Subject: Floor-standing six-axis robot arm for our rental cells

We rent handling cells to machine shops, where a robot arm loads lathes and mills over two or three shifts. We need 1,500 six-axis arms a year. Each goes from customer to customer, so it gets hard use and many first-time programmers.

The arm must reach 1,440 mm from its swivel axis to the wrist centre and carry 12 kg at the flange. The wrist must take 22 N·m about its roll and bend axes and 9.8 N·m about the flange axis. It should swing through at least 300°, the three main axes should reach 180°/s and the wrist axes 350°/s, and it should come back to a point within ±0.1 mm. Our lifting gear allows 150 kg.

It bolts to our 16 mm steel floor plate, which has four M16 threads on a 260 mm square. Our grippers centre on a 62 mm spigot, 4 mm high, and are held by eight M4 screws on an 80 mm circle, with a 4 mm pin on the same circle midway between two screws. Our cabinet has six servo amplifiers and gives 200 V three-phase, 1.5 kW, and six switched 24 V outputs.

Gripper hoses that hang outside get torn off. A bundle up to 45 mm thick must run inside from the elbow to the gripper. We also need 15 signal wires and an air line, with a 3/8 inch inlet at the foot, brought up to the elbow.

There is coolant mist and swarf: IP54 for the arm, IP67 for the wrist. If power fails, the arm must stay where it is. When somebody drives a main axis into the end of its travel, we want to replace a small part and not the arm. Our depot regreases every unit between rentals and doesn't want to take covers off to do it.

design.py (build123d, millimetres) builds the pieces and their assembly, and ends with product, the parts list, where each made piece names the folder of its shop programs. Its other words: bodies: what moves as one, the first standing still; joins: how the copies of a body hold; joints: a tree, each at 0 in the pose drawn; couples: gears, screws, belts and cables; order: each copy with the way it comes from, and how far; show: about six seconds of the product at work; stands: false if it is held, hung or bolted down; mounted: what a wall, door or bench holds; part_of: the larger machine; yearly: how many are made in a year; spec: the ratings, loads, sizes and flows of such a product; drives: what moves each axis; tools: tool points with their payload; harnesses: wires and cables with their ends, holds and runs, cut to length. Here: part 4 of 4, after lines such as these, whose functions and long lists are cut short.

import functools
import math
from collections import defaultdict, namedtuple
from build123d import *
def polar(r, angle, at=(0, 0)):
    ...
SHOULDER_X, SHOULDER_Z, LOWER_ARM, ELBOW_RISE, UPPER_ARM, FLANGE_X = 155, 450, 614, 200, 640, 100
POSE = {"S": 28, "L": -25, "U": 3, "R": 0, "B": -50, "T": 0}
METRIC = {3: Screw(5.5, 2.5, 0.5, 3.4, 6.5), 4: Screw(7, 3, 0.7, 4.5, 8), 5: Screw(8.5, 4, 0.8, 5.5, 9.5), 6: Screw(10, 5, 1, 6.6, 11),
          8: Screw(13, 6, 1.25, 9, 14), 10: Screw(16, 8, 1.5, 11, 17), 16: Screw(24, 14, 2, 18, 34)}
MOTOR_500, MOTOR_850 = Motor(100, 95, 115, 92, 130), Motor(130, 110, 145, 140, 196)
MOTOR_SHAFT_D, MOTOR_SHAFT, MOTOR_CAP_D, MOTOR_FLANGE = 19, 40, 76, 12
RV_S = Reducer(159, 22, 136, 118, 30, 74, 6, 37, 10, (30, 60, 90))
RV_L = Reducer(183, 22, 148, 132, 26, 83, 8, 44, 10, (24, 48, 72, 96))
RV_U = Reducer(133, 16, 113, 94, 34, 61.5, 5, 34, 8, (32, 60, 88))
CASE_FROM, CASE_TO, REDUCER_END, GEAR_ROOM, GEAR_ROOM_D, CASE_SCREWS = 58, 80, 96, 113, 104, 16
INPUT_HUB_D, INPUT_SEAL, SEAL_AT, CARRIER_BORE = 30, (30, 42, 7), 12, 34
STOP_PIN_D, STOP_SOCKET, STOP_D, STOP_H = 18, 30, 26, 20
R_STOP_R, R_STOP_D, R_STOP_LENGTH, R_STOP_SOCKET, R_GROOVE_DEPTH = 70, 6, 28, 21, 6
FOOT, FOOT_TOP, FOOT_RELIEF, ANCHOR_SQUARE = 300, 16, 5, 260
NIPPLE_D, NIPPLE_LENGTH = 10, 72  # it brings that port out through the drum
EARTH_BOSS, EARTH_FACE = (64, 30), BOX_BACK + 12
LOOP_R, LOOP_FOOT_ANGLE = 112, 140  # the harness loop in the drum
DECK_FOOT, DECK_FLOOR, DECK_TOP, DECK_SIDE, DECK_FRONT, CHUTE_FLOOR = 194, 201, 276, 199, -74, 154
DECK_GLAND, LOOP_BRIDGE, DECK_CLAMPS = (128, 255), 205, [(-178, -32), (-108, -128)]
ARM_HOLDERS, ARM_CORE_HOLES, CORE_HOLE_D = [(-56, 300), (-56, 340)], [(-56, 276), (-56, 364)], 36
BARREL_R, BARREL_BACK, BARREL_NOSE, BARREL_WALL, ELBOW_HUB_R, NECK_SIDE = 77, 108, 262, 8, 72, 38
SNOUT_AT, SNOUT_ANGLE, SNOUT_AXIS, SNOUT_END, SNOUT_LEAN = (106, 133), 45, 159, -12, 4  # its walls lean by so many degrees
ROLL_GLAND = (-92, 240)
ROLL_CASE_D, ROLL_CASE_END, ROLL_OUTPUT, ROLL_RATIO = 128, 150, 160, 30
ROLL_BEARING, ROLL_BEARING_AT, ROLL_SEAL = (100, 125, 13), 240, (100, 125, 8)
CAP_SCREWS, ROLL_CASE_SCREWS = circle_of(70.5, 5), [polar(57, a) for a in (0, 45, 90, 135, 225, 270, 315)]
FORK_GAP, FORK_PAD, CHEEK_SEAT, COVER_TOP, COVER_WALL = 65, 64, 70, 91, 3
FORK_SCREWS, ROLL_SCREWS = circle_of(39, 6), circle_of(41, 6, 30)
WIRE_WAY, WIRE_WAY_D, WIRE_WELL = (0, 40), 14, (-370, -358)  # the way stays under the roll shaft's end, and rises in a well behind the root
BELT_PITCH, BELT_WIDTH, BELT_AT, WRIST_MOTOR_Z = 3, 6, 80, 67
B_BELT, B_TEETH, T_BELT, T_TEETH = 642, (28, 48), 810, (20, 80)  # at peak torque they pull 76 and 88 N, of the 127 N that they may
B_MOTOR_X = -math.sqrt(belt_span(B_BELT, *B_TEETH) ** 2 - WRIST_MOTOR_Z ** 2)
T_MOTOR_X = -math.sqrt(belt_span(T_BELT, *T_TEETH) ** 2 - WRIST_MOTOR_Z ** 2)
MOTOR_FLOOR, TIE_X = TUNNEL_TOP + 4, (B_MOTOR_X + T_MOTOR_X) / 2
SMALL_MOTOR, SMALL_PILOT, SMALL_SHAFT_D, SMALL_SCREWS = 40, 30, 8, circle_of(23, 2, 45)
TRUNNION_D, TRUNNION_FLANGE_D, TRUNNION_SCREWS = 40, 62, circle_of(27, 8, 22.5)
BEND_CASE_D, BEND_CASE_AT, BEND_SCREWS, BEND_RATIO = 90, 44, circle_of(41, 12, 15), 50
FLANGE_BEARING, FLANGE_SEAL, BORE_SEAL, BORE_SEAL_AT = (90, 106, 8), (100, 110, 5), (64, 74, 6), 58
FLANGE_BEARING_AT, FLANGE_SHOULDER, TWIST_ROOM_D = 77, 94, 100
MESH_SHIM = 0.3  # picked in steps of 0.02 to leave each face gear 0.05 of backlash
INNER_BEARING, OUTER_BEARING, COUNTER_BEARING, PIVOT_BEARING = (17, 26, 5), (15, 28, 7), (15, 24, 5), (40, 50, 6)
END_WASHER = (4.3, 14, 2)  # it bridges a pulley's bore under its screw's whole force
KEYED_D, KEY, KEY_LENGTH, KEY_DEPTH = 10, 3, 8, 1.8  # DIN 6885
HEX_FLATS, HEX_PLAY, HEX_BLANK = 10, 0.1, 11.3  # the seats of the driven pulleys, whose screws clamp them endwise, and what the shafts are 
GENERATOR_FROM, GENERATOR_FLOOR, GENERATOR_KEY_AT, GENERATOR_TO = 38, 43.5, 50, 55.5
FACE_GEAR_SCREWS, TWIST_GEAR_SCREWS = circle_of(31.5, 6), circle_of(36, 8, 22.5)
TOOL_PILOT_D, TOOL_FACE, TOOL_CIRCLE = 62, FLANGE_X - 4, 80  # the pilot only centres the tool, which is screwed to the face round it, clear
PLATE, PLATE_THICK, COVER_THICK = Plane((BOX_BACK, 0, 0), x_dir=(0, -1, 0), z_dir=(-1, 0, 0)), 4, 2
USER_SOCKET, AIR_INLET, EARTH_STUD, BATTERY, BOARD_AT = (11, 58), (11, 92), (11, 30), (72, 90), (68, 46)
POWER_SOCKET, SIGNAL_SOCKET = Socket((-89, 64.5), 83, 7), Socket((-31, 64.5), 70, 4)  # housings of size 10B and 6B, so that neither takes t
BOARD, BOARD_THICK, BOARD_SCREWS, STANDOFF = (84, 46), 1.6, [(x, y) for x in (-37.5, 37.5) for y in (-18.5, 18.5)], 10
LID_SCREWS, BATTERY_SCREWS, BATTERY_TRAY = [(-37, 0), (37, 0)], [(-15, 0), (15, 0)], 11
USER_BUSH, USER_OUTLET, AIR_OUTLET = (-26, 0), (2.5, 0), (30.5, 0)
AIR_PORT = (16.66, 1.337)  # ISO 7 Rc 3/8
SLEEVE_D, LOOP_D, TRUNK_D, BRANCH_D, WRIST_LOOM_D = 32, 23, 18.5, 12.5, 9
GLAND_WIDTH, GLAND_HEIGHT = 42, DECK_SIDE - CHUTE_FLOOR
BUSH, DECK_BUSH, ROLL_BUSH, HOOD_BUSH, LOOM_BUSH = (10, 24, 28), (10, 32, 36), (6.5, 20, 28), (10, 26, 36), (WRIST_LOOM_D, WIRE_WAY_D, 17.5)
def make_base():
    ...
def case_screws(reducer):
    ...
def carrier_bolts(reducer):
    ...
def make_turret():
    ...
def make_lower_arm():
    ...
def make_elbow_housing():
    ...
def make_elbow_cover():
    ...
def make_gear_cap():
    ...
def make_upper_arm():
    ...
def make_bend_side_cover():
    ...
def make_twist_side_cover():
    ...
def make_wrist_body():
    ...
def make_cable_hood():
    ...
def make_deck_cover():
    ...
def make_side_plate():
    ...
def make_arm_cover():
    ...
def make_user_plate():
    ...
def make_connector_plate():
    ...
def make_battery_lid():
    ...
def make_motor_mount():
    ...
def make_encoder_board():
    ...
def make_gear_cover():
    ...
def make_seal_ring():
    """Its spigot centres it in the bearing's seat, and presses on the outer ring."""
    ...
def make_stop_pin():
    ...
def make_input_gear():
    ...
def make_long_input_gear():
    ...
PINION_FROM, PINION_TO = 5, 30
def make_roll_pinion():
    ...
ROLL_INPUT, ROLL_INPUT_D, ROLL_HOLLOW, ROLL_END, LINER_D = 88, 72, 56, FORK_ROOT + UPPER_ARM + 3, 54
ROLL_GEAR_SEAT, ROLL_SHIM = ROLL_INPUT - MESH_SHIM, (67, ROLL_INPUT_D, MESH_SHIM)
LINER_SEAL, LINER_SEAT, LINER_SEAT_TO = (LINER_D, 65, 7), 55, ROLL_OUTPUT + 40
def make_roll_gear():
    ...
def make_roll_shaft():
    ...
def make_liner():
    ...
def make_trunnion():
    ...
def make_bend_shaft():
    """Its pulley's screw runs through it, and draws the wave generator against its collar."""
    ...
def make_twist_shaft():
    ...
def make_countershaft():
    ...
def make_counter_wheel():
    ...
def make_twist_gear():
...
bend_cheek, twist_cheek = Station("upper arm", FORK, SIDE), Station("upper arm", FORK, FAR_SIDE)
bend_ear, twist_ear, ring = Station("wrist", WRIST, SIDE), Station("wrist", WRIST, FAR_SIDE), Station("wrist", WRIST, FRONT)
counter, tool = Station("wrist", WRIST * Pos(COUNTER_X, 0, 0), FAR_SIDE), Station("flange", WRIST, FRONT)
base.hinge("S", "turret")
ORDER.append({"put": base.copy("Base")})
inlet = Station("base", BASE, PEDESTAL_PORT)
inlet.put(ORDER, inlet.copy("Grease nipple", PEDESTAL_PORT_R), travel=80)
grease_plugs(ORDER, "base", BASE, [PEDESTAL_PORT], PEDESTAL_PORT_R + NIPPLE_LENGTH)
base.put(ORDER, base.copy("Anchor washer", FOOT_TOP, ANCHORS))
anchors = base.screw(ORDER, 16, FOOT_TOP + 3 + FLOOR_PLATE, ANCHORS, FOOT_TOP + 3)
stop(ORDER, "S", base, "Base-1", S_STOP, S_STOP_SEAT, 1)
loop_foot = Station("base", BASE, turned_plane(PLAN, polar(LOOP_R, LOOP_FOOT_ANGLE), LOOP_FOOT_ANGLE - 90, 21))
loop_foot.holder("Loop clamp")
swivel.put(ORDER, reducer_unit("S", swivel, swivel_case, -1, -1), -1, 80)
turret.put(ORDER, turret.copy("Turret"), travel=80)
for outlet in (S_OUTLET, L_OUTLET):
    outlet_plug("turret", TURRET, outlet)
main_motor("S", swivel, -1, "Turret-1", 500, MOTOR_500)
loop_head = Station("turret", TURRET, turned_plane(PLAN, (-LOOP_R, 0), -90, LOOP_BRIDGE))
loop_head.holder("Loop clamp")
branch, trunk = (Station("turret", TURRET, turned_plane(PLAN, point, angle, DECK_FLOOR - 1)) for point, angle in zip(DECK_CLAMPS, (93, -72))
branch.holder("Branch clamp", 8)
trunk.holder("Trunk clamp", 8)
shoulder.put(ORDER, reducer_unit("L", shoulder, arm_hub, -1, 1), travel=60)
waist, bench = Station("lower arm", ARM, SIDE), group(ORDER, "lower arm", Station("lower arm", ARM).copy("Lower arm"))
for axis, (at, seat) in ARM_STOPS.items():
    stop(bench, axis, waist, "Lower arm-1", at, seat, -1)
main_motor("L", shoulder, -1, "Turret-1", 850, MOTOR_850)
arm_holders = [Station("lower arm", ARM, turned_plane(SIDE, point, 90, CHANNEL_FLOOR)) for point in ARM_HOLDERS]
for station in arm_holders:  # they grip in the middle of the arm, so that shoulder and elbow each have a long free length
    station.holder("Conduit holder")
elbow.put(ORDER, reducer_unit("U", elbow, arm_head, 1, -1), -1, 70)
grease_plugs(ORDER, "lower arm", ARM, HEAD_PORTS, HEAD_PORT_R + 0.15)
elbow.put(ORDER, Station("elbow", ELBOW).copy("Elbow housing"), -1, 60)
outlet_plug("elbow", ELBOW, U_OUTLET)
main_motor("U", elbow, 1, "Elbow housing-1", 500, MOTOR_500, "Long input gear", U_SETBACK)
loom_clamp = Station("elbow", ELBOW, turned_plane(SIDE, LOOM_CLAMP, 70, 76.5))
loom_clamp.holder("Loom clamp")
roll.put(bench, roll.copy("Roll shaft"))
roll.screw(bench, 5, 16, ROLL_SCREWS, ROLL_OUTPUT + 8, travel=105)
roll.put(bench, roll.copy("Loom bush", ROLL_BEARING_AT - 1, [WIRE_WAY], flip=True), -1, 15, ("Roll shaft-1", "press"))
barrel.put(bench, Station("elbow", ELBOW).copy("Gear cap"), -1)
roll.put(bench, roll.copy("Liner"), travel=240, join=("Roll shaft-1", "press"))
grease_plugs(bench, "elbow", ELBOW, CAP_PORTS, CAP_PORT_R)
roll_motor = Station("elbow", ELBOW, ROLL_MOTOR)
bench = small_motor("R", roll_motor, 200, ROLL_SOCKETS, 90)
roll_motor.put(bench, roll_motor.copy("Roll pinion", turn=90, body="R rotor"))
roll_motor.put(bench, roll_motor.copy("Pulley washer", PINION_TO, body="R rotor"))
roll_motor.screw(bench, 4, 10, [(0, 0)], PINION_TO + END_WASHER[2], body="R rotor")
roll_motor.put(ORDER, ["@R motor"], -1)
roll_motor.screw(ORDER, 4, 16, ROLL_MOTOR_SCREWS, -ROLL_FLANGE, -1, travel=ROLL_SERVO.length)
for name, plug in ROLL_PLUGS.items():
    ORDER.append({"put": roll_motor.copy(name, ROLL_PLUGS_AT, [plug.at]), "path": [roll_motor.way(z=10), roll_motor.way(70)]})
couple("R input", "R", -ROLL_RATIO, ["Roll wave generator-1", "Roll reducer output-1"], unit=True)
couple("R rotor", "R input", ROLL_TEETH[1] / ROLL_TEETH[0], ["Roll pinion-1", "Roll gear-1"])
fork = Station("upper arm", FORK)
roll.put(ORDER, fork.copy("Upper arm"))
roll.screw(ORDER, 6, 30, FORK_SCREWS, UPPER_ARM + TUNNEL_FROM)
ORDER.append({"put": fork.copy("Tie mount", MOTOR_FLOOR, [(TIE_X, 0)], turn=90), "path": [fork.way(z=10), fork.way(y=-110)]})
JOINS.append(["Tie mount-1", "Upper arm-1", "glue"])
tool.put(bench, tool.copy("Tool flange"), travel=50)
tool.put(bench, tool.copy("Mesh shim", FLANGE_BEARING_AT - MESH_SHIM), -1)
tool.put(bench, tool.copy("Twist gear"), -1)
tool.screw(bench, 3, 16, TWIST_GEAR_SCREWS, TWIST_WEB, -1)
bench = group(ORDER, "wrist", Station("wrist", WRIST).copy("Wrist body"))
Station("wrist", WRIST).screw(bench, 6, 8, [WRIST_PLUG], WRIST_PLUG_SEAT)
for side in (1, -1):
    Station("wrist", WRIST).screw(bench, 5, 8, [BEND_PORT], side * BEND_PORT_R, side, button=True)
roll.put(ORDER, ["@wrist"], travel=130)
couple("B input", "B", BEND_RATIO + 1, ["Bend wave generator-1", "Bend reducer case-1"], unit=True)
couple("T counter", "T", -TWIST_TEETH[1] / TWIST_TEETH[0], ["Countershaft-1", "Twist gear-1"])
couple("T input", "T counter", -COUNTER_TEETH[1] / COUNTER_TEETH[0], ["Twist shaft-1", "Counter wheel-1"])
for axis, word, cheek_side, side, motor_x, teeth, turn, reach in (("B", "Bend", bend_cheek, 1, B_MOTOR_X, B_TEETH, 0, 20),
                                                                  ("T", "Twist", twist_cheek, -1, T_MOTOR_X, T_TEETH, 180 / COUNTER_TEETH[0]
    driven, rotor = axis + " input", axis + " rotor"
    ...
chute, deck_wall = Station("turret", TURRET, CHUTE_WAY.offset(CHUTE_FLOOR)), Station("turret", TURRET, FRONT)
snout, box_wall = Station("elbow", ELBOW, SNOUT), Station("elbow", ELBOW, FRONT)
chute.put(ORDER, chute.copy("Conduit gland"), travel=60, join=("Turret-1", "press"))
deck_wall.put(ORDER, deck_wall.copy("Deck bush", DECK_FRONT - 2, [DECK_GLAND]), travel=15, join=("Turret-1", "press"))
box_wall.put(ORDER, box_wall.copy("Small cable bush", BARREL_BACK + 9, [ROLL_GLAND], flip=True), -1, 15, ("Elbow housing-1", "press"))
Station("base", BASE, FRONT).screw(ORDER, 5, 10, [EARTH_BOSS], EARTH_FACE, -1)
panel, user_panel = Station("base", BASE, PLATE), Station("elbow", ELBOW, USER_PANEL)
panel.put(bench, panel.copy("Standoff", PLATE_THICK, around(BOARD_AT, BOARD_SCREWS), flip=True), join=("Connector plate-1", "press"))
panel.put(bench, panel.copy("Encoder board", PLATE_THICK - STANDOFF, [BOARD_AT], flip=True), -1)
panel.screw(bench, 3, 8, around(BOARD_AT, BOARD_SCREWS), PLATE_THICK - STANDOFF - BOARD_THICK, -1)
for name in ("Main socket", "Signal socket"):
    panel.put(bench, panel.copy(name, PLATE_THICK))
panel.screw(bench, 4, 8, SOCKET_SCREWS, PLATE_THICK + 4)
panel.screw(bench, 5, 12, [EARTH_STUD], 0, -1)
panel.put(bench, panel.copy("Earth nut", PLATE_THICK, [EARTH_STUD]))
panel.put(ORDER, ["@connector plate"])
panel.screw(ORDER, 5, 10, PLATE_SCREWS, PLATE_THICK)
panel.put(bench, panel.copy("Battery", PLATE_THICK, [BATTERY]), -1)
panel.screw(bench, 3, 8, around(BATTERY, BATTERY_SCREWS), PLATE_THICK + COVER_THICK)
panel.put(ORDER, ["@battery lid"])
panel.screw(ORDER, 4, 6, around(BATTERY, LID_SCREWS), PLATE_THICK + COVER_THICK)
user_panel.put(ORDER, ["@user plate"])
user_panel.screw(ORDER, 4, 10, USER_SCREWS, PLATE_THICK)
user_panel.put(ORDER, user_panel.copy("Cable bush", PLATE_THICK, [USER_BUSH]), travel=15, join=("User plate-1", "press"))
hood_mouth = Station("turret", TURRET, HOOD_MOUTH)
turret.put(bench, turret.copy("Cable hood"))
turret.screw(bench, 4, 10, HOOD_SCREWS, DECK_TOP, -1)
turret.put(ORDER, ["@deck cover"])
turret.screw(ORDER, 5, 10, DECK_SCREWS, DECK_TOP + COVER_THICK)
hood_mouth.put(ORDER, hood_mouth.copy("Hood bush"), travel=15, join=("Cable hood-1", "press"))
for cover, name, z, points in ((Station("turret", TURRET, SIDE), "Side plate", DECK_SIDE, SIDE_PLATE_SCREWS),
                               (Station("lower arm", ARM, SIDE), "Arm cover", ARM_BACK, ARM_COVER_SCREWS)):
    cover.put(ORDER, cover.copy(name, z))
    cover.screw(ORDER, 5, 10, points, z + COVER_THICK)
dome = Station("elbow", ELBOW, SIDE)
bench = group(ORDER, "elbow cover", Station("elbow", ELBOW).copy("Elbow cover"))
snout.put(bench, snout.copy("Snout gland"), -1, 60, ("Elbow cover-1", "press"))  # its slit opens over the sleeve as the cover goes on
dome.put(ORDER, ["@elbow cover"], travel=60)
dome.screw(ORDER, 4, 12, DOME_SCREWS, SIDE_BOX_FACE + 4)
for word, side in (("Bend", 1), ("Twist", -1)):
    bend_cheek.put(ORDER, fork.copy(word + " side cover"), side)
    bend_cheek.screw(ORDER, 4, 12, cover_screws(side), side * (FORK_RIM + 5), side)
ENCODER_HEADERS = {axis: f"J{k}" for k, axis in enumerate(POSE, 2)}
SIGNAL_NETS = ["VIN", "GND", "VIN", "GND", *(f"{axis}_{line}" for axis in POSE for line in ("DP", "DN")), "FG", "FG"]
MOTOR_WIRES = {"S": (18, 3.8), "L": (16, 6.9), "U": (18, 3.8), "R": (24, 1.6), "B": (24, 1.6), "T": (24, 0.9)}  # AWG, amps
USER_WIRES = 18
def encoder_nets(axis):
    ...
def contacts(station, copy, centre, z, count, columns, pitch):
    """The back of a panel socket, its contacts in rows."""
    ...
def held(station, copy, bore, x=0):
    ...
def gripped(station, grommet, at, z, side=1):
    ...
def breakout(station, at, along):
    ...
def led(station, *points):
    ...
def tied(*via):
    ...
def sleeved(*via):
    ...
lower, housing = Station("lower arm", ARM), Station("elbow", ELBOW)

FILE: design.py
ends = {"power": contacts(panel, "Main socket-1", POWER_SOCKET.at, PLATE_THICK - 10, 38, 6, (4.6, 7)),
        "earth": {"on": "Connector plate-1", "by": "ring M5", "at": panel.point(*EARTH_STUD), "out": panel.way(-1), "row": panel.way(z=-1)},
        "frame": {"on": "Base-1", "by": "ring M5", "at": base.point(EARTH_FACE, *EARTH_BOSS), "out": base.way(z=1), "row": base.way(-1)},
        "user in": contacts(panel, "User socket-1", USER_SOCKET, PLATE_THICK - 14, USER_WIRES, 5, (2.8, 2.8)),
        "user out": contacts(user_panel, "User socket-2", USER_OUTLET, PLATE_THICK - 14, USER_WIRES, 5, (2.8, 2.8)),
        "air in": {"on": "Air union-1", "by": "fitting", "at": panel.point(*AIR_INLET, PLATE_THICK - 14), "out": panel.way(z=-1)},
        "air out": {"on": "Air union-2", "by": "fitting", "at": user_panel.point(*AIR_OUTLET, PLATE_THICK - 14), "out": user_panel.way(z=-1)}}
wires = [["PE", "power.37", "earth.1", "AWG16 green-yellow"], ["PE", "power.38", "frame.1", "AWG16 green-yellow"]]
# The user's wires go in two thin cables, which bear the bends at shoulder and elbow.
user_cores = [[f"USER{k}", str(k), str(k), "white", 1] for k in range(1, USER_WIRES)] + [["USER_PE", str(USER_WIRES), str(USER_WIRES), "green-yellow", 0]]
cables = [*({"kind": f"{USER_WIRES // 2}x0.14 robot cable", "d": 5.2, "from": "user in", "to": "user out", "cores": user_cores[k::2]} for k in (0, 1)),
          {"kind": "PU hose 8x5", "d": 8, "from": "air in", "to": "air out"}]
# The wrist's leads are a loom of their own, which plugs into the main harness under the elbow cover.
loom_ends, loom_wires, loom_cables = {}, [], []
for end, plug, y in (("wrist power", "Micro-Fit 2x6", -120), ("wrist signal", "DF11 2x7", -136)):
    for side, these, other in ((-1, loom_ends, "Main harness"), (1, ends, "Wrist loom")):
        these[end] = {"on": "Elbow housing-1", "by": plug, "mates": f"{other}.{end}", "at": housing.point(131, y, 205), "out": housing.way(z=side), "row": housing.way(1)}
for k, axis in enumerate(POSE):
    flange, (stator, _), mouths = MOTORS[axis]
    large, (gauge, amps) = axis in "SLU", MOTOR_WIRES[axis]
    if axis == "R":
        for end, mouth, plug, name in zip((" motor", " encoder"), mouths, ("M12 6", "M8 8"), ROLL_PLUGS):
            ends[axis + end] = {"on": stator, "by": plug, "drawn": name + "-1", "at": flange.point(*mouth), "out": flange.way(z=1), "fitted_in_place": True}
    else:
        for end, mouth, plug in zip((" motor", " encoder"), mouths, ("M17 6", "M12 8") if large else ("Micro-Fit 2x3", "JST PHD 2x4")):
            (ends if large else loom_ends)[axis + end] = {"on": stator, "by": plug, "at": flange.point(*mouth), "out": flange.way(y=1) if large else flange.way(z=-1),
                                                          "row": flange.way(1), "fitted_in_place": axis == "S", "keyed": "by axis colour and lead length"}
    ends[axis + " header"] = {"board": "Encoder board-1", "ref": ENCODER_HEADERS[axis], "keyed": "by axis colour"}
    cores = [(f"{axis}_{phase}", f"AWG{gauge} flex {colour}", amps) for phase, colour in zip("UVW", ("red", "white", "blue"))]
    cores += [("PE", f"AWG{gauge} flex green-yellow", 0)]
    cores += [(f"{axis}_BRAKE{pole}", f"AWG{24 if large else 26} flex {colour}", 0.4 if large else 0.25) for pole, colour in (("+", "yellow"), ("-", "black"))]
    power, signal = [("power", 6 * k), (axis + " motor", 0)], [(axis + " header", 0), (axis + " encoder", 0)]
    if axis in "BT":
        power.insert(1, ("wrist power", 6 * "BT".index(axis)))
        signal.insert(1, ("wrist signal", 7 * "BT".index(axis)))
    for these, (start, a), (end, b) in zip((wires, loom_wires), power, power[1:]):
        these += [[net, f"{start}.{a + pin}", f"{end}.{b + pin}", size, load] for pin, (net, size, load) in enumerate(cores, 1)]
    for these, (start, a), (end, b) in zip((cables, loom_cables), signal, signal[1:]):
        these.append({"kind": f"6x{0.14 if large else 0.08} screened robot cable", "d": 4.6 if large else 3.4, "from": start, "to": end,
                      "cores": [[net, str(a + pin), str(b + pin), colour, 0.12 if pin < 3 else 0.01]
                                for pin, (net, colour) in enumerate(zip(encoder_nets(axis), ("red", "black", "orange", "brown", "blue", "white", "screen")), 1)]})

holds = {"board": breakout(base, (-178, -58, 46), (1, 0.5, 0)),
         "box": breakout(base, (-150, 18, 46), (1, 0.8, 0)),
         "loop foot": held(loop_foot, "Loop clamp-1", LOOP_D),
         "loop head": held(loop_head, "Loop clamp-2", LOOP_D),
         "deck": breakout(turret, (-113, -50, 224), (0, -1, 0)),
         "branch": held(branch, "Branch clamp-1", BRANCH_D),
         "trunk": held(trunk, "Trunk clamp-1", TRUNK_D),
         "deck rear": breakout(turret, (-179, 20, 213), (0.1, 1, 0.08)),
         "S": gripped(hood_mouth, "Hood bush-1", (0, 0), 1),
         "deck wall": gripped(deck_wall, "Deck bush-1", DECK_GLAND, DECK_FRONT - 4),
         "L": breakout(turret, (30, 120, 300), (1, 0, 1)),
         "chute": held(chute, "Conduit gland-1", SLEEVE_D),
         **{f"waist {k}": held(station, f"Conduit holder-{k}", SLEEVE_D) for k, station in enumerate(arm_holders, 1)},
         "snout": {"by": "Snout gland-1", "at": snout.point(z=SNOUT_AXIS), "along": snout.way(1)},
         "dome": breakout(housing, (130, -157, 157), (1, 0.1, 1)),
         "R": gripped(box_wall, "Small cable bush-1", ROLL_GLAND, BARREL_BACK + 8, -1),
         "neck": breakout(housing, (180, -16, 122), (-1, 0, -1)),
         "user plate": gripped(user_panel, "Cable bush-1", USER_BUSH, 2),
         "U": breakout(housing, (124, 96, 29), (0.9, 0.7, -0.9))}
loom_holds = {"loom": held(loom_clamp, "Loom clamp-1", WRIST_LOOM_D, 7),
              "roll": gripped(roll, "Loom bush-1", WIRE_WAY, ROLL_BEARING_AT),
              "wrist": breakout(fork, (-354, -28, 62), (0.15, -1, 0.2)),
              "B": {"tie": "Tie mount-1", "at": fork.point(TIE_X, 0, MOTOR_FLOOR + 7), "along": fork.way(y=1), "after": "Tie mount-1"}}
LOOP = [(*polar(LOOP_R, angle), z) for angle, z in ((105, 35), (70, 38), (40, 65), (26, 125), (40, 182), (70, 207), (105, 210), (140, 211), (175, 215))]
ARM_SLEEVE = f"sleeve {SLEEVE_D - 1}"
# The leads behind the connector plate lie in loops, so that it comes 70 mm off with all of them plugged.
runs = [sleeved("power", 190, *led(base, (-222, 80, 70), (-212, 30, 74), (-195, -8, 60)), "box"), ["earth", 185, *led(base, (-248, 30, 28), (-222, 0, 28), (-190, -14, 28)), "box"], ["frame", 150, "box"],
        ["user in", 195, *led(base, (-222, -25, 62), (-195, -68, 66), (-165, -45, 60)), "box"], ["air in", 205, *led(base, (-222, -25, 90), (-195, -68, 84), (-162, -45, 72)), "box"],
        *([axis + " header", length, "board"] for axis, length in zip(POSE, (80, 80, 87, 80, 80, 87))), ["board", 110, *led(base, (-158, -34, 40), (-172, -6, 36)), "box"],
        sleeved("box", 88, "loop foot"),
        {"via": ["loop foot", 720, *led(base, *LOOP), "loop head"], "cover": "braid"},
        ["loop head", 51, "deck"],
        tied("deck", 160, *led(turret, (-122, -90, 224), (-150, -100, 219), (-174, -72, 213)), "branch", 53, "deck rear"),
        sleeved("deck rear", 244, *led(turret, (-150, 85, 236), (-108, 124, 262), (-103, 105, 295)), "S"),
        sleeved("S", 70, "S motor"), ["S", 90, "S encoder"],
        sleeved("deck rear", 190, *led(turret, (-165, 85, 222), (-125, 130, 238)), "deck wall", 125, "L"),
        sleeved("L", 100, "L motor"), ["L", 118, "L encoder"],
        tied("deck", 82, "trunk", 193, *led(turret, (-80, -168, 220), (-28, -177, 231)), "chute"),
        {"via": ["chute", 519, *led(turret, (90, -176, 325), (128, -176, 370), (146, -176, 428), (138, -176, 485), (110, -176, 534), (64, -176, 572), (14, -176, 622)), "waist 1",
                 ARM_HOLDERS[1][1] - ARM_HOLDERS[0][1], "waist 2",
                 452, *led(lower, (-60, -176, 465), (-46, -176, 540), (-14, -172, 610), (42, -165, 682)), "snout"], "cover": ARM_SLEEVE},
        ["snout", 34, "dome"],
        sleeved("dome", 182, *led(housing, (178, -142, 200), (168, -104, 234)), "R"),
        sleeved("R", 75, "R motor"), ["R", 52, "R encoder"],
        tied("dome", 215, *led(housing, (175, -135, 182), (198, -85, 168), (198, -42, 153)), "neck"),
        ["neck", 78, "air out"], ["neck", 105, "user out"],
        sleeved("neck", 160, *led(housing, (125, -14, 55)), "user plate", 64, "U"),
        sleeved("U", 140, *led(housing, (134, 110, -6)), "U motor"), ["U", 155, *led(housing, (132, 126, 0)), "U encoder"],
        *(["dome", length, *led(housing, (172, -158, 200), (172, y - 14, 232), (144, y - 3, 240)), end] for end, y, length in (("wrist power", -120, 165), ("wrist signal", -136, 160)))]
loom_runs = [*([end, length, *led(housing, (133, y + 4, 168), (137, -104, 150)), "loom"] for end, y, length in (("wrist power", -120, 112), ("wrist signal", -136, 126))),
             {"via": ["loom", 338, *led(housing, (170, -100, 236), (205, -115, 225), (205, -80, 205), (185, -40, 225), (200, -5, 243)), "roll"], "cover": "braid"},
             ["roll", 70, *led(fork, (-375, 0, 42), (-358, -6, 55)), "wrist"],
             *(["wrist", length, *led(fork, (-351, -56, z), (-336, -70, z)), end] for end, z, length in (("T motor", 59, 90), ("T encoder", 72, 95))),
             tied("wrist", 170, *led(fork, (-347, -58, 76), (-322, -74, 82), (-296, -50, 68)), "B"),
             *(["B", length, *led(fork, (-296, 45, z), (-276, 68, z)), end] for end, z, length in (("B motor", 59, 120), ("B encoder", 74, 130)))]

# The clamps, drawn shut, stand open while the harness is laid
# Both looms are finished and tested on the bench; only the shells of the S and R motors' plugs go on after threading.
HARNESSES = [
    {"name": "Main harness", "after": "Twist belt-1", "ends": ends, "holds": holds, "runs": runs, "wires": wires, "cables": cables},
    {"name": "Wrist loom", "after": "@T motor", "ends": loom_ends, "holds": loom_holds, "runs": loom_runs, "wires": loom_wires, "cables": loom_cables},
    {"name": "Signal lead", "after": "Earth nut-1",
     "ends": {"socket": contacts(panel, "Signal socket-1", SIGNAL_SOCKET.at, PLATE_THICK - 10, len(SIGNAL_NETS), 6, (4.6, 7)), "board": {"board": "Encoder board-1", "ref": "J1"}},
     "runs": [{"via": ["socket", 175, *led(base, (-222, 25, 76), (-218, -35, 76)), "board"], "cover": "twisted"}],
     "wires": [[net, f"socket.{pin}", f"board.{pin}", "AWG26 " + {"VIN": "red", "GND": "black"}.get(net, "blue" if pin % 2 else "white"), 0.4 if pin < 5 else 0.01]
               for pin, net in enumerate(SIGNAL_NETS, 1)]},
    {"name": "Battery lead", "after": "@connector plate",
     "ends": {"cells": {"on": "Battery-1", "by": "JST PH 2", "at": panel.point(BATTERY[0] + 27.6, BATTERY[1], PLATE_THICK - BATTERY_TRAY), "out": panel.way(z=-1), "row": panel.way(y=1)},
              "board": {"board": "Encoder board-1", "ref": "J8"}},
     "runs": [["cells", 130, "board"]],
     "wires": [["CELL", "cells.1", "board.1", "AWG26 red", 0.01], ["GND", "cells.2", "board.2", "AWG26 black", 0.01]]}]

if __name__ == "__main__":
    assembly = Compound(children=[
        *[at * make_base() for at in PLACES["Base"]],  # Base
        *[at * make_ring(17, 30, 3) for at in PLACES["Anchor washer"]],  # Anchor washer
        *[at * make_nipple() for at in PLACES["Grease nipple"]],  # Grease nipple
        *[at * make_stop_pin() for at in PLACES["Stop pin"]],  # Stop pin
        *[at * make_ring(STOP_PIN_D + 0.1, STOP_D, STOP_H, 0.5) for at in PLACES["Stop buffer"]],  # Stop buffer
        *[at * make_set_screw(6, 6) for at in PLACES["Outlet plug"]],  # Outlet plug
        *[at * make_holder(LOOP_D) for at in PLACES["Loop clamp"]],  # Loop clamp
        *[at * make_reducer_case(RV_S) for at in PLACES["S reducer case"]],  # S reducer case

        *[at * make_reducer_carrier(RV_S) for at in PLACES["S reducer carrier"]],  # S reducer carrier
        *[at * make_crank() for at in PLACES["S reducer crank"]],  # S reducer crank
        *[at * make_o_ring(RV_S.spigot) for at in PLACES["S O-ring"]],  # S O-ring
        *[at * make_turret() for at in PLACES["Turret"]],  # Turret
        *[at * make_seal(*INPUT_SEAL) for at in PLACES["Input seal"]],  # Input seal
        *[at * make_servo(MOTOR_500) for at in PLACES["Servo 500 W"]],  # Servo 500 W
        *[at * make_servo_rotor(MOTOR_500) for at in PLACES["Servo 500 W rotor"]],  # Servo 500 W rotor
        *[at * make_servo_cap(MOTOR_500) for at in PLACES["Servo 500 W encoder"]],  # Servo 500 W encoder
        *[at * make_input_gear() for at in PLACES["Input gear"]],  # Input gear
        *[at * make_ring(5.7, 9, 1) for at in PLACES["Sealing washer"]],  # Sealing washer
        *[at * make_holder(BRANCH_D) for at in PLACES["Branch clamp"]],  # Branch clamp
        *[at * make_holder(TRUNK_D) for at in PLACES["Trunk clamp"]],  # Trunk clamp
        *[at * make_holder(SLEEVE_D) for at in PLACES["Conduit holder"]],  # Conduit holder
        *[at * make_gland() for at in PLACES["Conduit gland"]],  # Conduit gland
        *[at * make_snout_gland() for at in PLACES["Snout gland"]],  # Snout gland
        *[at * make_bush(*BUSH) for at in PLACES["Cable bush"]],  # Cable bush
        *[at * make_bush(*DECK_BUSH) for at in PLACES["Deck bush"]],  # Deck bush
        *[at * make_reducer_case(RV_L) for at in PLACES["L reducer case"]],  # L reducer case
        *[at * make_reducer_carrier(RV_L) for at in PLACES["L reducer carrier"]],  # L reducer carrier
        *[at * make_crank() for at in PLACES["L reducer crank"]],  # L reducer crank
        *[at * make_o_ring(RV_L.spigot) for at in PLACES["L O-ring"]],  # L O-ring
        *[at * make_lower_arm() for at in PLACES["Lower arm"]],  # Lower arm
        *[at * make_shoulder_servo() for at in PLACES["Servo 850 W"]],  # Servo 850 W
        *[at * make_servo_rotor(MOTOR_850) for at in PLACES["Servo 850 W rotor"]],  # Servo 850 W rotor
        *[at * make_shoulder_bell() for at in PLACES["Servo 850 W encoder"]],  # Servo 850 W encoder
        *[at * make_blanking_plug() for at in PLACES["Blanking plug"]],  # Blanking plug
        *[at * make_reducer_case(RV_U) for at in PLACES["U reducer case"]],  # U reducer case
        *[at * make_reducer_carrier(RV_U) for at in PLACES["U reducer carrier"]],  # U reducer carrier
        *[at * make_crank() for at in PLACES["U reducer crank"]],  # U reducer crank
        *[at * make_o_ring(RV_U.spigot) for at in PLACES["U O-ring"]],  # U O-ring
        *[at * make_elbow_housing() for at in PLACES["Elbow housing"]],  # Elbow housing
        *[at * make_long_input_gear() for at in PLACES["Long input gear"]],  # Long input gear
        *[at * make_holder(WRIST_LOOM_D) for at in PLACES["Loom clamp"]],  # Loom clamp
        *[at * make_bush(*ROLL_BUSH) for at in PLACES["Small cable bush"]],  # Small cable bush
        *[at * make_roll_case() for at in PLACES["Roll reducer case"]],  # Roll reducer case
        *[at * make_roll_output() for at in PLACES["Roll reducer output"]],  # Roll reducer output
        *[at * make_roll_generator() for at in PLACES["Roll wave generator"]],  # Roll wave generator
        *[at * make_roll_gear() for at in PLACES["Roll gear"]],  # Roll gear
        *[at * make_roll_shaft() for at in PLACES["Roll shaft"]],  # Roll shaft
        *[at * make_bush(*LOOM_BUSH) for at in PLACES["Loom bush"]],  # Loom bush
        *[at * make_gear_cap() for at in PLACES["Gear cap"]],  # Gear cap
        *[at * make_liner() for at in PLACES["Liner"]],  # Liner
        *[at * make_seal(*LINER_SEAL) for at in PLACES["Liner seal"]],  # Liner seal
        *[at * make_race(ROLL_BEARING, True) for at in PLACES["Bearing 6820 outer"]],  # Bearing 6820 outer
        *[at * make_race(ROLL_BEARING, False) for at in PLACES["Bearing 6820 inner"]],  # Bearing 6820 inner
        *[at * make_seal(*ROLL_SEAL) for at in PLACES["Roll seal"]],  # Roll seal
        *[at * make_ring(0, R_STOP_D, R_STOP_LENGTH, 0.5) for at in PLACES["Roll stop pin"]],  # Roll stop pin
        *[at * make_roll_servo() for at in PLACES["Servo 200 W"]],  # Servo 200 W
        *[at * make_roll_rotor() for at in PLACES["Servo 200 W rotor"]],  # Servo 200 W rotor
        *[at * make_roll_pinion() for at in PLACES["Roll pinion"]],  # Roll pinion
        *[at * make_motor_plug(ROLL_PLUGS["Motor plug"]) for at in PLACES["Motor plug"]],  # Motor plug
        *[at * make_motor_plug(ROLL_PLUGS["Encoder plug"]) for at in PLACES["Encoder plug"]],  # Encoder plug
        *[at * make_upper_arm() for at in PLACES["Upper arm"]],  # Upper arm
        *[at * make_tie_mount() for at in PLACES["Tie mount"]],  # Tie mount
        *[at * make_seal_ring() for at in PLACES["Seal ring"]],  # Seal ring
        *[at * make_seal(*FLANGE_SEAL) for at in PLACES["Flange seal"]],  # Flange seal
        *[at * make_tool_flange() for at in PLACES["Tool flange"]],  # Tool flange
        *[at * make_race(FLANGE_BEARING, True) for at in PLACES["Crossed-roller ring outer"]],  # Crossed-roller ring outer
        *[at * make_race(FLANGE_BEARING, False) for at in PLACES["Crossed-roller ring inner"]],  # Crossed-roller ring inner
        *[at * make_twist_gear() for at in PLACES["Twist gear"]],  # Twist gear
        *[at * make_countershaft() for at in PLACES["Countershaft"]],  # Countershaft
        *[at * make_counter_wheel() for at in PLACES["Counter wheel"]],  # Counter wheel
        *[at * make_ring(FLANGE_BEARING[0] + 0.1, FLANGE_SHOULDER, MESH_SHIM) for at in PLACES["Mesh shim"]],  # Mesh shim
        *[at * make_ring(*ROLL_SHIM) for at in PLACES["Roll shim"]],  # Roll shim
        *[at * make_gear_cover() for at in PLACES["Gear cover"]],  # Gear cover
        *[at * make_race(COUNTER_BEARING, True) for at in PLACES["Bearing 6802 outer"]],  # Bearing 6802 outer
        *[at * make_race(COUNTER_BEARING, False) for at in PLACES["Bearing 6802 inner"]],  # Bearing 6802 inner
        *[at * make_race(PIVOT_BEARING, True) for at in PLACES["Bearing 6708 outer"]],  # Bearing 6708 outer
        *[at * make_race(PIVOT_BEARING, False) for at in PLACES["Bearing 6708 inner"]],  # Bearing 6708 inner
        *[at * make_wrist_body() for at in PLACES["Wrist body"]],  # Wrist body
        *[at * make_seal(*BORE_SEAL) for at in PLACES["Bore seal"]],  # Bore seal
        *[at * make_ring(0, 3, 10, 0.3) for at in PLACES["Dowel"]],  # Dowel
        *[at * make_bend_case() for at in PLACES["Bend reducer case"]],  # Bend reducer case
        *[at * make_bend_hub() for at in PLACES["Bend reducer hub"]],  # Bend reducer hub
        *[at * make_bend_generator() for at in PLACES["Bend wave generator"]],  # Bend wave generator
        *[at * make_trunnion() for at in PLACES["Trunnion"]],  # Trunnion
        *[at * make_bend_shaft() for at in PLACES["Bend shaft"]],  # Bend shaft
        *[at * make_race(INNER_BEARING, True) for at in PLACES["Bearing 6803 outer"]],  # Bearing 6803 outer
        *[at * make_race(INNER_BEARING, False) for at in PLACES["Bearing 6803 inner"]],  # Bearing 6803 inner
        *[at * make_circlip() for at in PLACES["Circlip"]],  # Circlip
        *[at * make_race(OUTER_BEARING, True) for at in PLACES["Bearing 6902 outer"]],  # Bearing 6902 outer
        *[at * make_race(OUTER_BEARING, False) for at in PLACES["Bearing 6902 inner"]],  # Bearing 6902 inner
        *[at * make_key() for at in PLACES["Key"]],  # Key
        *[at * make_driven_pulley(B_TEETH[1]) for at in PLACES["Bend pulley"]],  # Bend pulley
        *[at * make_ring(*END_WASHER) for at in PLACES["Pulley washer"]],  # Pulley washer
        *[at * make_small_servo(BEND_MOTOR_LENGTH) for at in PLACES["Servo 150 W"]],  # Servo 150 W
        *[at * make_small_rotor(BEND_MOTOR_LENGTH) for at in PLACES["Servo 150 W rotor"]],  # Servo 150 W rotor
        *[at * make_small_servo(TWIST_MOTOR_LENGTH) for at in PLACES["Servo 100 W"]],  # Servo 100 W
        *[at * make_small_rotor(TWIST_MOTOR_LENGTH) for at in PLACES["Servo 100 W rotor"]],  # Servo 100 W rotor
        *[at * make_motor_mount() for at in PLACES["Motor mount"]],  # Motor mount
        *[at * make_motor_pulley(B_TEETH[0]) for at in PLACES["Bend motor pulley"]],  # Bend motor pulley
        *[at * make_set_screw(3, 4) for at in PLACES["Set screw"]],  # Set screw
        *[at * make_ring(4.3, 9, 0.8) for at in PLACES["Mount washer"]],  # Mount washer
        *[at * make_belt(B_MOTOR_X, B_TEETH) for at in PLACES["Bend belt"]],  # Bend belt
        *[at * make_twist_shaft() for at in PLACES["Twist shaft"]],  # Twist shaft
        *[at * make_driven_pulley(T_TEETH[1]) for at in PLACES["Twist pulley"]],  # Twist pulley
        *[at * make_motor_pulley(T_TEETH[0]) for at in PLACES["Twist motor pulley"]],  # Twist motor pulley
        *[at * make_belt(T_MOTOR_X, T_TEETH) for at in PLACES["Twist belt"]],  # Twist belt
        *[at * make_connector_plate() for at in PLACES["Connector plate"]],  # Connector plate
        *[at * make_ring(3, 4.2, STANDOFF) for at in PLACES["Standoff"]],  # Standoff
        *[at * make_encoder_board() for at in PLACES["Encoder board"]],  # Encoder board
        *[at * make_panel_socket(POWER_SOCKET) for at in PLACES["Main socket"]],  # Main socket
        *[at * make_panel_socket(SIGNAL_SOCKET) for at in PLACES["Signal socket"]],  # Signal socket
        *[at * make_bulkhead(20, 24, 22, 18) for at in PLACES["User socket"]],  # User socket
        *[at * make_lock_nut(20, 24) for at in PLACES["User socket nut"]],  # User socket nut
        *[at * make_bulkhead(16, 24, 16, AIR_PORT[0]) for at in PLACES["Air union"]],  # Air union
        *[at * make_lock_nut(16, 20) for at in PLACES["Air union nut"]],  # Air union nut
        *[at * make_lock_nut(5, 8, 4.7) for at in PLACES["Earth nut"]],  # Earth nut
        *[at * make_battery_lid() for at in PLACES["Battery lid"]],  # Battery lid
        *[at * make_battery() for at in PLACES["Battery"]],  # Battery
        *[at * make_user_plate() for at in PLACES["User plate"]],  # User plate
        *[at * make_deck_cover() for at in PLACES["Deck cover"]],  # Deck cover
        *[at * make_cable_hood() for at in PLACES["Cable hood"]],  # Cable hood
        *[at * make_bush(*HOOD_BUSH) for at in PLACES["Hood bush"]],  # Hood bush
        *[at * make_side_plate() for at in PLACES["Side plate"]],  # Side plate
        *[at * make_arm_cover() for at in PLACES["Arm cover"]],  # Arm cover
        *[at * make_elbow_cover() for at in PLACES["Elbow cover"]],  # Elbow cover
        *[at * make_bend_side_cover() for at in PLACES["Bend side cover"]],  # Bend side cover
        *[at * make_twist_side_cover() for at in PLACES["Twist side cover"]],  # Twist side cover
        *[at * make_screw(4, 5, True) for at in PLACES["Button screw M4x5"]],  # Button screw M4x5
        *[at * make_screw(5, 8, True) for at in PLACES["Button screw M5x8"]],  # Button screw M5x8
        *[at * make_screw(5, 10, True) for at in PLACES["Button screw M5x10"]],  # Button screw M5x10
        *[at * make_screw(3, 8) for at in PLACES["Screw M3x8"]],  # Screw M3x8
        *[at * make_screw(3, 10) for at in PLACES["Screw M3x10"]],  # Screw M3x10
        *[at * make_screw(3, 16) for at in PLACES["Screw M3x16"]],  # Screw M3x16
        *[at * make_screw(3, 20) for at in PLACES["Screw M3x20"]],  # Screw M3x20
        *[at * make_screw(4, 6) for at in PLACES["Screw M4x6"]],  # Screw M4x6
        *[at * make_screw(4, 8) for at in PLACES["Screw M4x8"]],  # Screw M4x8
        *[at * make_screw(4, 10) for at in PLACES["Screw M4x10"]],  # Screw M4x10
        *[at * make_screw(4, 12) for at in PLACES["Screw M4x12"]],  # Screw M4x12
        *[at * make_screw(4, 16) for at in PLACES["Screw M4x16"]],  # Screw M4x16
        *[at * make_screw(4, 45) for at in PLACES["Screw M4x45"]],  # Screw M4x45
        *[at * make_screw(5, 10) for at in PLACES["Screw M5x10"]],  # Screw M5x10
        *[at * make_screw(5, 12) for at in PLACES["Screw M5x12"]],  # Screw M5x12
        *[at * make_screw(5, 16) for at in PLACES["Screw M5x16"]],  # Screw M5x16
        *[at * make_screw(5, 20) for at in PLACES["Screw M5x20"]],  # Screw M5x20
        *[at * make_screw(5, 30) for at in PLACES["Screw M5x30"]],  # Screw M5x30
        *[at * make_screw(5, 80) for at in PLACES["Screw M5x80"]],  # Screw M5x80
        *[at * make_screw(5, 120) for at in PLACES["Screw M5x120"]],  # Screw M5x120
        *[at * make_screw(6, 8) for at in PLACES["Screw M6x8"]],  # Screw M6x8
        *[at * make_screw(6, 30) for at in PLACES["Screw M6x30"]],  # Screw M6x30
        *[at * make_screw(6, 35) for at in PLACES["Screw M6x35"]],  # Screw M6x35
        *[at * make_screw(8, 25) for at in PLACES["Screw M8x25"]],  # Screw M8x25
        *[at * make_screw(8, 35) for at in PLACES["Screw M8x35"]],  # Screw M8x35
        *[at * make_screw(8, 40) for at in PLACES["Screw M8x40"]],  # Screw M8x40
        *[at * make_screw(10, 25) for at in PLACES["Screw M10x25"]],  # Screw M10x25
        *[at * make_screw(10, 30) for at in PLACES["Screw M10x30"]],  # Screw M10x30
        *[at * make_screw(16, 35) for at in PLACES["Screw M16x35"]],  # Screw M16x35
    ])


def made(name, material, finish):
    return {name: {"folder": name.lower().replace(" ", "_"), "material": material, "finish": finish}}


def bought(what, grams, finish="steel", material="steel", *threads):
    return {"bought": what, "grams": grams, "finish": finish, "material": material, **({"threads": sum(threads, [])} if threads else {})}


def threads(points, m, z0, z1, pitch=None, male=False):
    return [{"male": male, "d": m, "pitch": pitch or METRIC[m].pitch, "from": [x, y, z0], "to": [x, y, z1]} for x, y in points]


BLUE, BLACK, RUBBER, CENTRE = "#1554b0 paint", "black paint", ("black rubber", "rubber NBR"), [(0, 0)]
PIECES = dict(STANDARD)
for material, finish, names in (
        ("cast iron", BLUE, ("Base", "Turret")),
        ("aluminium A356", BLUE, ("Lower arm", "Elbow housing", "Elbow cover", "Gear cap", "Upper arm", "Wrist body", "Cable hood")),
        ("aluminium A380", BLUE, ("Bend side cover", "Twist side cover")),
        ("steel DC01", BLUE, ("Deck cover", "Side plate", "Arm cover", "User plate", "Connector plate", "Battery lid")),
        ("aluminium 5052-H32", "aluminium", ("Motor mount",)),
        ("structural steel S355", "zinc steel", ("Stop pin",)),
        ("aluminium 6061-T6", BLUE, ("Gear cover",)),
        ("case-hardening steel 16MnCr5", "steel", ("Input gear", "Long input gear", "Roll pinion", "Roll gear", "Twist shaft", "Countershaft", "Counter wheel", "Twist gear")),
        ("steel C45", "steel", ("Roll shaft", "Trunnion", "Bend shaft")),
        ("steel C45", "nickel", ("Tool flange", "Seal ring")),
        ("stainless steel 304", "stainless steel", ("Liner",)),
        ("FR4", "green plastic", ("Encoder board",))):
    for name in names:
        PIECES |= made(name, material, finish)
for axis, r, rating, grams in (("S", RV_S, 412, (2300, 3500)), ("L", RV_L, 600, (3300, 5000)), ("U", RV_U, 245, (1500, 1850))):
    unit = f"cycloidal reducer {rating} N m, {r.flange} mm, with main bearings and output seal"
    PIECES[axis + " reducer case"] = bought(unit, grams[0], "blackened steel", "steel", *[threads(case_screws(r), r.case_m, CASE_TO, CASE_FROM)] * (axis == "L"))
    PIECES[axis + " reducer carrier"] = bought(unit, grams[1], "steel", "steel", threads(carrier_bolts(r), r.bolt_m, r.face, r.face + 20))
    PIECES[axis + " reducer crank"] = bought(unit, 160)
    PIECES[axis + " O-ring"] = {"bought": f"ORING {r.spigot - 3}x{O_RING}"}
for watts, torque, grams in ((500, 2.9, (2900, 1050, 110)), (850, 5.4, (5200, 2100, 110))):
    unit = f"AC servo motor 200 V {watts} W {torque} N m, 4500 rpm at most, with 24 V brake and absolute encoder"
    PIECES[f"Servo {watts} W"] = bought(unit, grams[0], BLACK)
    PIECES[f"Servo {watts} W rotor"] = bought(unit, grams[1], "steel", "steel", threads(CENTRE, 5, MOTOR_SHAFT, MOTOR_SHAFT - 17))
    PIECES[f"Servo {watts} W encoder"] = bought(unit, grams[2], "aluminium", "aluminium")
for name, what, grams in (("Bearing 6820", "ball bearing 6820-2RS 100 x 125 x 13", 150), ("Bearing 6708", "ball bearing 6708-2RS 40 x 50 x 6", 12),
                          ("Crossed-roller ring", "crossed-roller bearing RA9008 90 x 106 x 8", 60)):
    PIECES |= {name + race: bought(what, grams) for race in (" inner", " outer")}
for number in (6803, 6902, 6802):  # all with contact seals (2RS) and C3 clearance
    PIECES |= {f"Bearing {number}{race}": {"bought": f"BEARING {number}"} for race in (" inner", " outer")}
for name, size, grams in (("Input seal", INPUT_SEAL, 9), ("Liner seal", LINER_SEAL, 14), ("Roll seal", ROLL_SEAL, 45), ("Flange seal", FLANGE_SEAL, 14), ("Bore seal", BORE_SEAL, 12)):
    PIECES[name] = bought("oil seal {} x {} x {}".format(*size), grams, *RUBBER)
# The two strain wave units are built to the robot maker's order: their outsides are no catalogue's
ROLL_UNIT = f"hollow strain wave reducer {ROLL_CASE_D} mm, bore {ROLL_HOLLOW}, {ROLL_RATIO}:1, with sealed crossed-roller bearing"
BEND_UNIT = f"strain wave reducer {BEND_CASE_D} mm, {BEND_RATIO}:1, with sealed crossed-roller bearing"
SERVO_200, SERVO_150, SERVO_100 = (f"AC servo motor 200 V {watts} W {torque} N m, 6000 rpm at most, with keyed and sealed shaft, 24 V brake and absolute encoder"
                                   for watts, torque in ((200, 0.64), (150, 0.48), (100, 0.32)))
PIECES |= {
    "Roll reducer case": bought(ROLL_UNIT, 1500, "blackened steel", "steel", threads(ROLL_CASE_SCREWS, 5, BARREL_BACK, BARREL_BACK + 13)),
    "Roll reducer output": bought(ROLL_UNIT, 950, "steel", "steel", threads(ROLL_SCREWS, 5, ROLL_OUTPUT, ROLL_OUTPUT - 11)),
    "Roll wave generator": bought(ROLL_UNIT, 650, "steel", "steel", threads(FACE_GEAR_SCREWS, 3, ROLL_INPUT, ROLL_INPUT + 8)),
    "Bend reducer case": bought(BEND_UNIT, 380, "blackened steel"),
    "Bend reducer hub": bought(BEND_UNIT, 290, "steel", "steel", threads(TRUNNION_SCREWS, 3, FORK_PAD, FORK_PAD - 11)),
    "Bend wave generator": bought(BEND_UNIT, 110, "steel", "steel", threads(CENTRE, 4, GENERATOR_FLOOR, GENERATOR_FROM)),
    "Servo 200 W": bought(SERVO_200, 1100, BLACK, "steel", *(threads([plug.at], plug.thread, ROLL_PLUGS_AT, ROLL_PLUGS_AT - 8, 1) for plug in ROLL_PLUGS.values())),
    "Servo 200 W rotor": bought(SERVO_200, 300, "steel", "steel", threads(CENTRE, 4, PINION_TO - 0.5, PINION_TO - 10.5)),
    "Servo 150 W": bought(SERVO_150, 640, BLACK, "steel", threads(SMALL_SCREWS, 4, 0, -7)),
    "Servo 150 W rotor": bought(SERVO_150, 160),
    "Servo 100 W": bought(SERVO_100, 560, BLACK, "steel", threads(SMALL_SCREWS, 4, 0, -7)),
    "Servo 100 W rotor": bought(SERVO_100, 120),
    "Bend motor pulley": bought(f"flanged timing pulley S3M, {B_TEETH[0]} teeth, keyed bore", 10, "aluminium", "aluminium", [SET_SCREW_THREAD]),
    "Twist motor pulley": bought(f"flanged timing pulley S3M, {T_TEETH[0]} teeth, keyed bore", 7, "aluminium", "aluminium", [SET_SCREW_THREAD]),
    "Bend pulley": bought(f"flanged timing pulley S3M, {B_TEETH[1]} teeth, {HEX_FLATS} mm hexagon bore", 33, "aluminium", "aluminium"),
    "Twist pulley": bought(f"flanged timing pulley S3M, {T_TEETH[1]} teeth, {HEX_FLATS} mm hexagon bore", 95, "aluminium", "aluminium"),
    "Bend belt": bought(f"timing belt S3M {B_BELT} x {BELT_WIDTH}", 9, "black rubber", "rubber CR"),
    "Twist belt": bought(f"timing belt S3M {T_BELT} x {BELT_WIDTH}", 11, "black rubber", "rubber CR"),
    "Set screw": {"bought": "ISO4026 M3x4"},
    "Sealing washer": bought("bonded seal M5, 5.7 x 9 x 1", 0.3),
    "Dowel": {"bought": "ISO2338 3x10"},
    "Roll stop pin": bought(f"hardened dowel pin {R_STOP_D} x {R_STOP_LENGTH}", 6),
    "Anchor washer": {"bought": "ISO7089 M16", "finish": "blackened steel"},
    "Mount washer": {"bought": "ISO7089 M4"},
    "Earth nut": {"bought": "ISO4032 M5"},
    "Standoff": {"bought": f"STANDOFF M3x{STANDOFF}"},
    "Pulley washer": bought("thick washer {} x {} x {}, 200 HV".format(*END_WASHER), 2),
    "Mesh shim": bought(f"shim ring {FLANGE_BEARING[0]} x {FLANGE_SHOULDER} x {MESH_SHIM}", 1.4),
    "Roll shim": bought("shim ring {} x {} x {}".format(*ROLL_SHIM), 1.3),
    "Key": bought(f"parallel key DIN 6885 A {KEY} x {KEY} x {KEY_LENGTH}", 0.5),
    "Circlip": {**bought("internal circlip with inverted lugs JV 26 x 1.2", 1, "blackened steel", "spring steel"), "flexible": True},

    "Stop buffer": bought(f"urethane sleeve {STOP_PIN_D} x {STOP_D} x {STOP_H}, 95 Shore A", 7, "black plastic", "TPU"),
    "Outlet plug": {"bought": "ISO4026 M6x6"},
    "Grease nipple": bought(f"grease nipple extension M6, {NIPPLE_LENGTH} long", 45, "zinc steel", "steel", threads(CENTRE, 6, 0, -8, male=True), threads(CENTRE, 6, NIPPLE_LENGTH, NIPPLE_LENGTH - 9)),
    "Conduit gland": bought(f"slit grommet block {GLAND_WIDTH} x {GLAND_HEIGHT} for {SLEEVE_D} mm, IP54", 26, *RUBBER),
    "Snout gland": bought(f"slit U-shaped edge grommet for {SLEEVE_D} mm, IP54", 16, *RUBBER),
    "Conduit holder": bought(f"hinged conduit holder for {SLEEVE_D} mm", 13, "black plastic", "PA6"),
    "Loop clamp": bought(f"hinged cable clamp for {LOOP_D} mm", 7, "black plastic", "PA6"),
    "Trunk clamp": bought(f"hinged cable clamp for {TRUNK_D} mm", 6, "black plastic", "PA6"),
    "Branch clamp": bought(f"hinged cable clamp for {BRANCH_D} mm", 5, "black plastic", "PA6"),
    "Loom clamp": bought(f"hinged cable clamp for {WRIST_LOOM_D} mm", 4, "black plastic", "PA6"),
    "Tie mount": bought("self-adhesive cable tie mount 13 x 13", 0.5, "white plastic", "PA6"),
    "Loom bush": bought("slit strain relief grommet 9 x 14", 1, *RUBBER),
    "Cable bush": bought("slit strain relief grommet 10 x 24", 5, *RUBBER),
    "Deck bush": bought("slit strain relief grommet 10 x 32", 10, *RUBBER),
    "Small cable bush": bought("slit strain relief grommet 6.5 x 20", 5, *RUBBER),
    "Blanking plug": bought(f"push-in blanking plug {CORE_HOLE_D} mm", 6, BLUE, RUBBER[1]),
    "Hood bush": bought("slit strain relief grommet 10 x 26", 8, *RUBBER),
    "Motor plug": bought("circular power plug M12, IP67, 6 contacts 250 V 2 A", 18, BLACK, "brass", threads(CENTRE, 12, 0, -7, 1, True)),
    "Encoder plug": bought("screened circular plug M8, IP67, 8 contacts", 9, BLACK, "brass", threads(CENTRE, 8, 0, -7, 1, True)),
    "Main socket": bought("heavy-duty panel socket, size 10B, 42 crimp contacts 250 V 10 A", 170, "grey paint", "aluminium"),
    "Signal socket": bought("heavy-duty panel socket, size 6B, 24 crimp contacts", 135, "grey paint", "aluminium"),
    "User socket": bought("circular panel socket M23, 19 contacts", 45, "nickel", "brass", threads(CENTRE, 20, 0, -14, 1.5, True)),
    "User socket nut": bought("lock nut M20 x 1.5", 6, "nickel", "brass", threads(CENTRE, 20, 4, 0, 1.5)),
    "Air union": bought("bulkhead air union M16 x 1.5, Rc 3/8 to 8 mm hose", 40, "nickel", "brass", threads(CENTRE, 16, 0, -14, 1.5, True), threads(CENTRE, AIR_PORT[0], 16, 7, AIR_PORT[1])),
    "Air union nut": bought("lock nut M16 x 1.5", 5, "nickel", "brass", threads(CENTRE, 16, 4, 0, 1.5)),
    "Battery": bought("encoder battery pack, two lithium cells ER14505 3.6 V in a holder with fuse, diodes and socket", 52, "black plastic", "ABS", threads(BATTERY_SCREWS, 3, 0, -7)),
}
for name in ("Screw M8x40", "Screw M6x8"):  # painted over with the arm
    PIECES[name]["finish"] = BLUE
PIECES["Screw M16x35"]["hosted"] = True  # the anchors go into the cell's floor plate

# Rated and peak torque after the gearing (N m), and speed (degrees a second)
# B: 0.48 N m x 87.4 x 0.68 efficiency, at 5,970 rpm, against the allowed 22 N m and the wrist's own 2. T: 0.32 N m x 51.2 x 0.8, at 5,200 rpm
RATINGS = {"S": (280, 850, 220), "L": (520, 1320, 200), "U": (245, 612, 220), "R": (30, 90, 410), "B": (28, 62, 410), "T": (13, 40, 610)}
PAYLOAD, WRIST_MOMENTS = 12, {"R": 22, "B": 22, "T": 9.8}  # kg, and the load that each wrist axis may be given in N m


def pose(seconds, **angles):
    return {"move": {axis: angle - POSE[axis] for axis, angle in angles.items()}, "seconds": seconds}


product = {
    "name": "Six-axis hollow-wrist robot arm, 1440 mm reach",
    "yearly": 1500,
    "pieces": PIECES,
    "bodies": dict(BODIES),
    "joins": JOINS,
    "joints": JOINTS,
    "couples": COUPLES,
    "drives": [{"joint": axis, "by": MOTORS[axis][1][:2], "rated": rated, "peak": peak, "speed": speed, "brake": True, **({"with": "B"} if axis == "T" else {})}
               for axis, (rated, peak, speed) in RATINGS.items()],
    "tools": [{"on": "Tool flange-1", "at": tool.point(z=FLANGE_X), "payload_kg": PAYLOAD}],
    "harnesses": HARNESSES,
    "order": ORDER,
    "show": [pose(1.3, S=-85, L=20, U=0, B=-70), pose(0.6, L=45, U=0, B=-45), pose(0.6, L=10, U=10, B=-90),
             pose(1.5, S=95, R=90, B=-45, T=180), pose(0.9, L=50, U=25, R=0, B=-65, T=90), pose(1.3, **POSE)],
    "stands": False,
    "mounted": ["Base-1", *anchors],
    "part_of": "robot cell",
    "spec": {"grams": 130000, "volts": 200, "watts": 1500, "ip": 54, "mates": [["Base-1", f"holes {ANCHOR_SQUARE}"], ["Tool flange-1", f"PCD {TOOL_CIRCLE}"]],
             "loads": [{"on": "Tool flange-1", "newtons": round(9.81 * PAYLOAD), "way": [0, 0, -1], "at": tool.point(z=FLANGE_X)},
                       *({"joint": axis, "newton_metres": moment} for axis, moment in WRIST_MOMENTS.items())]},
}
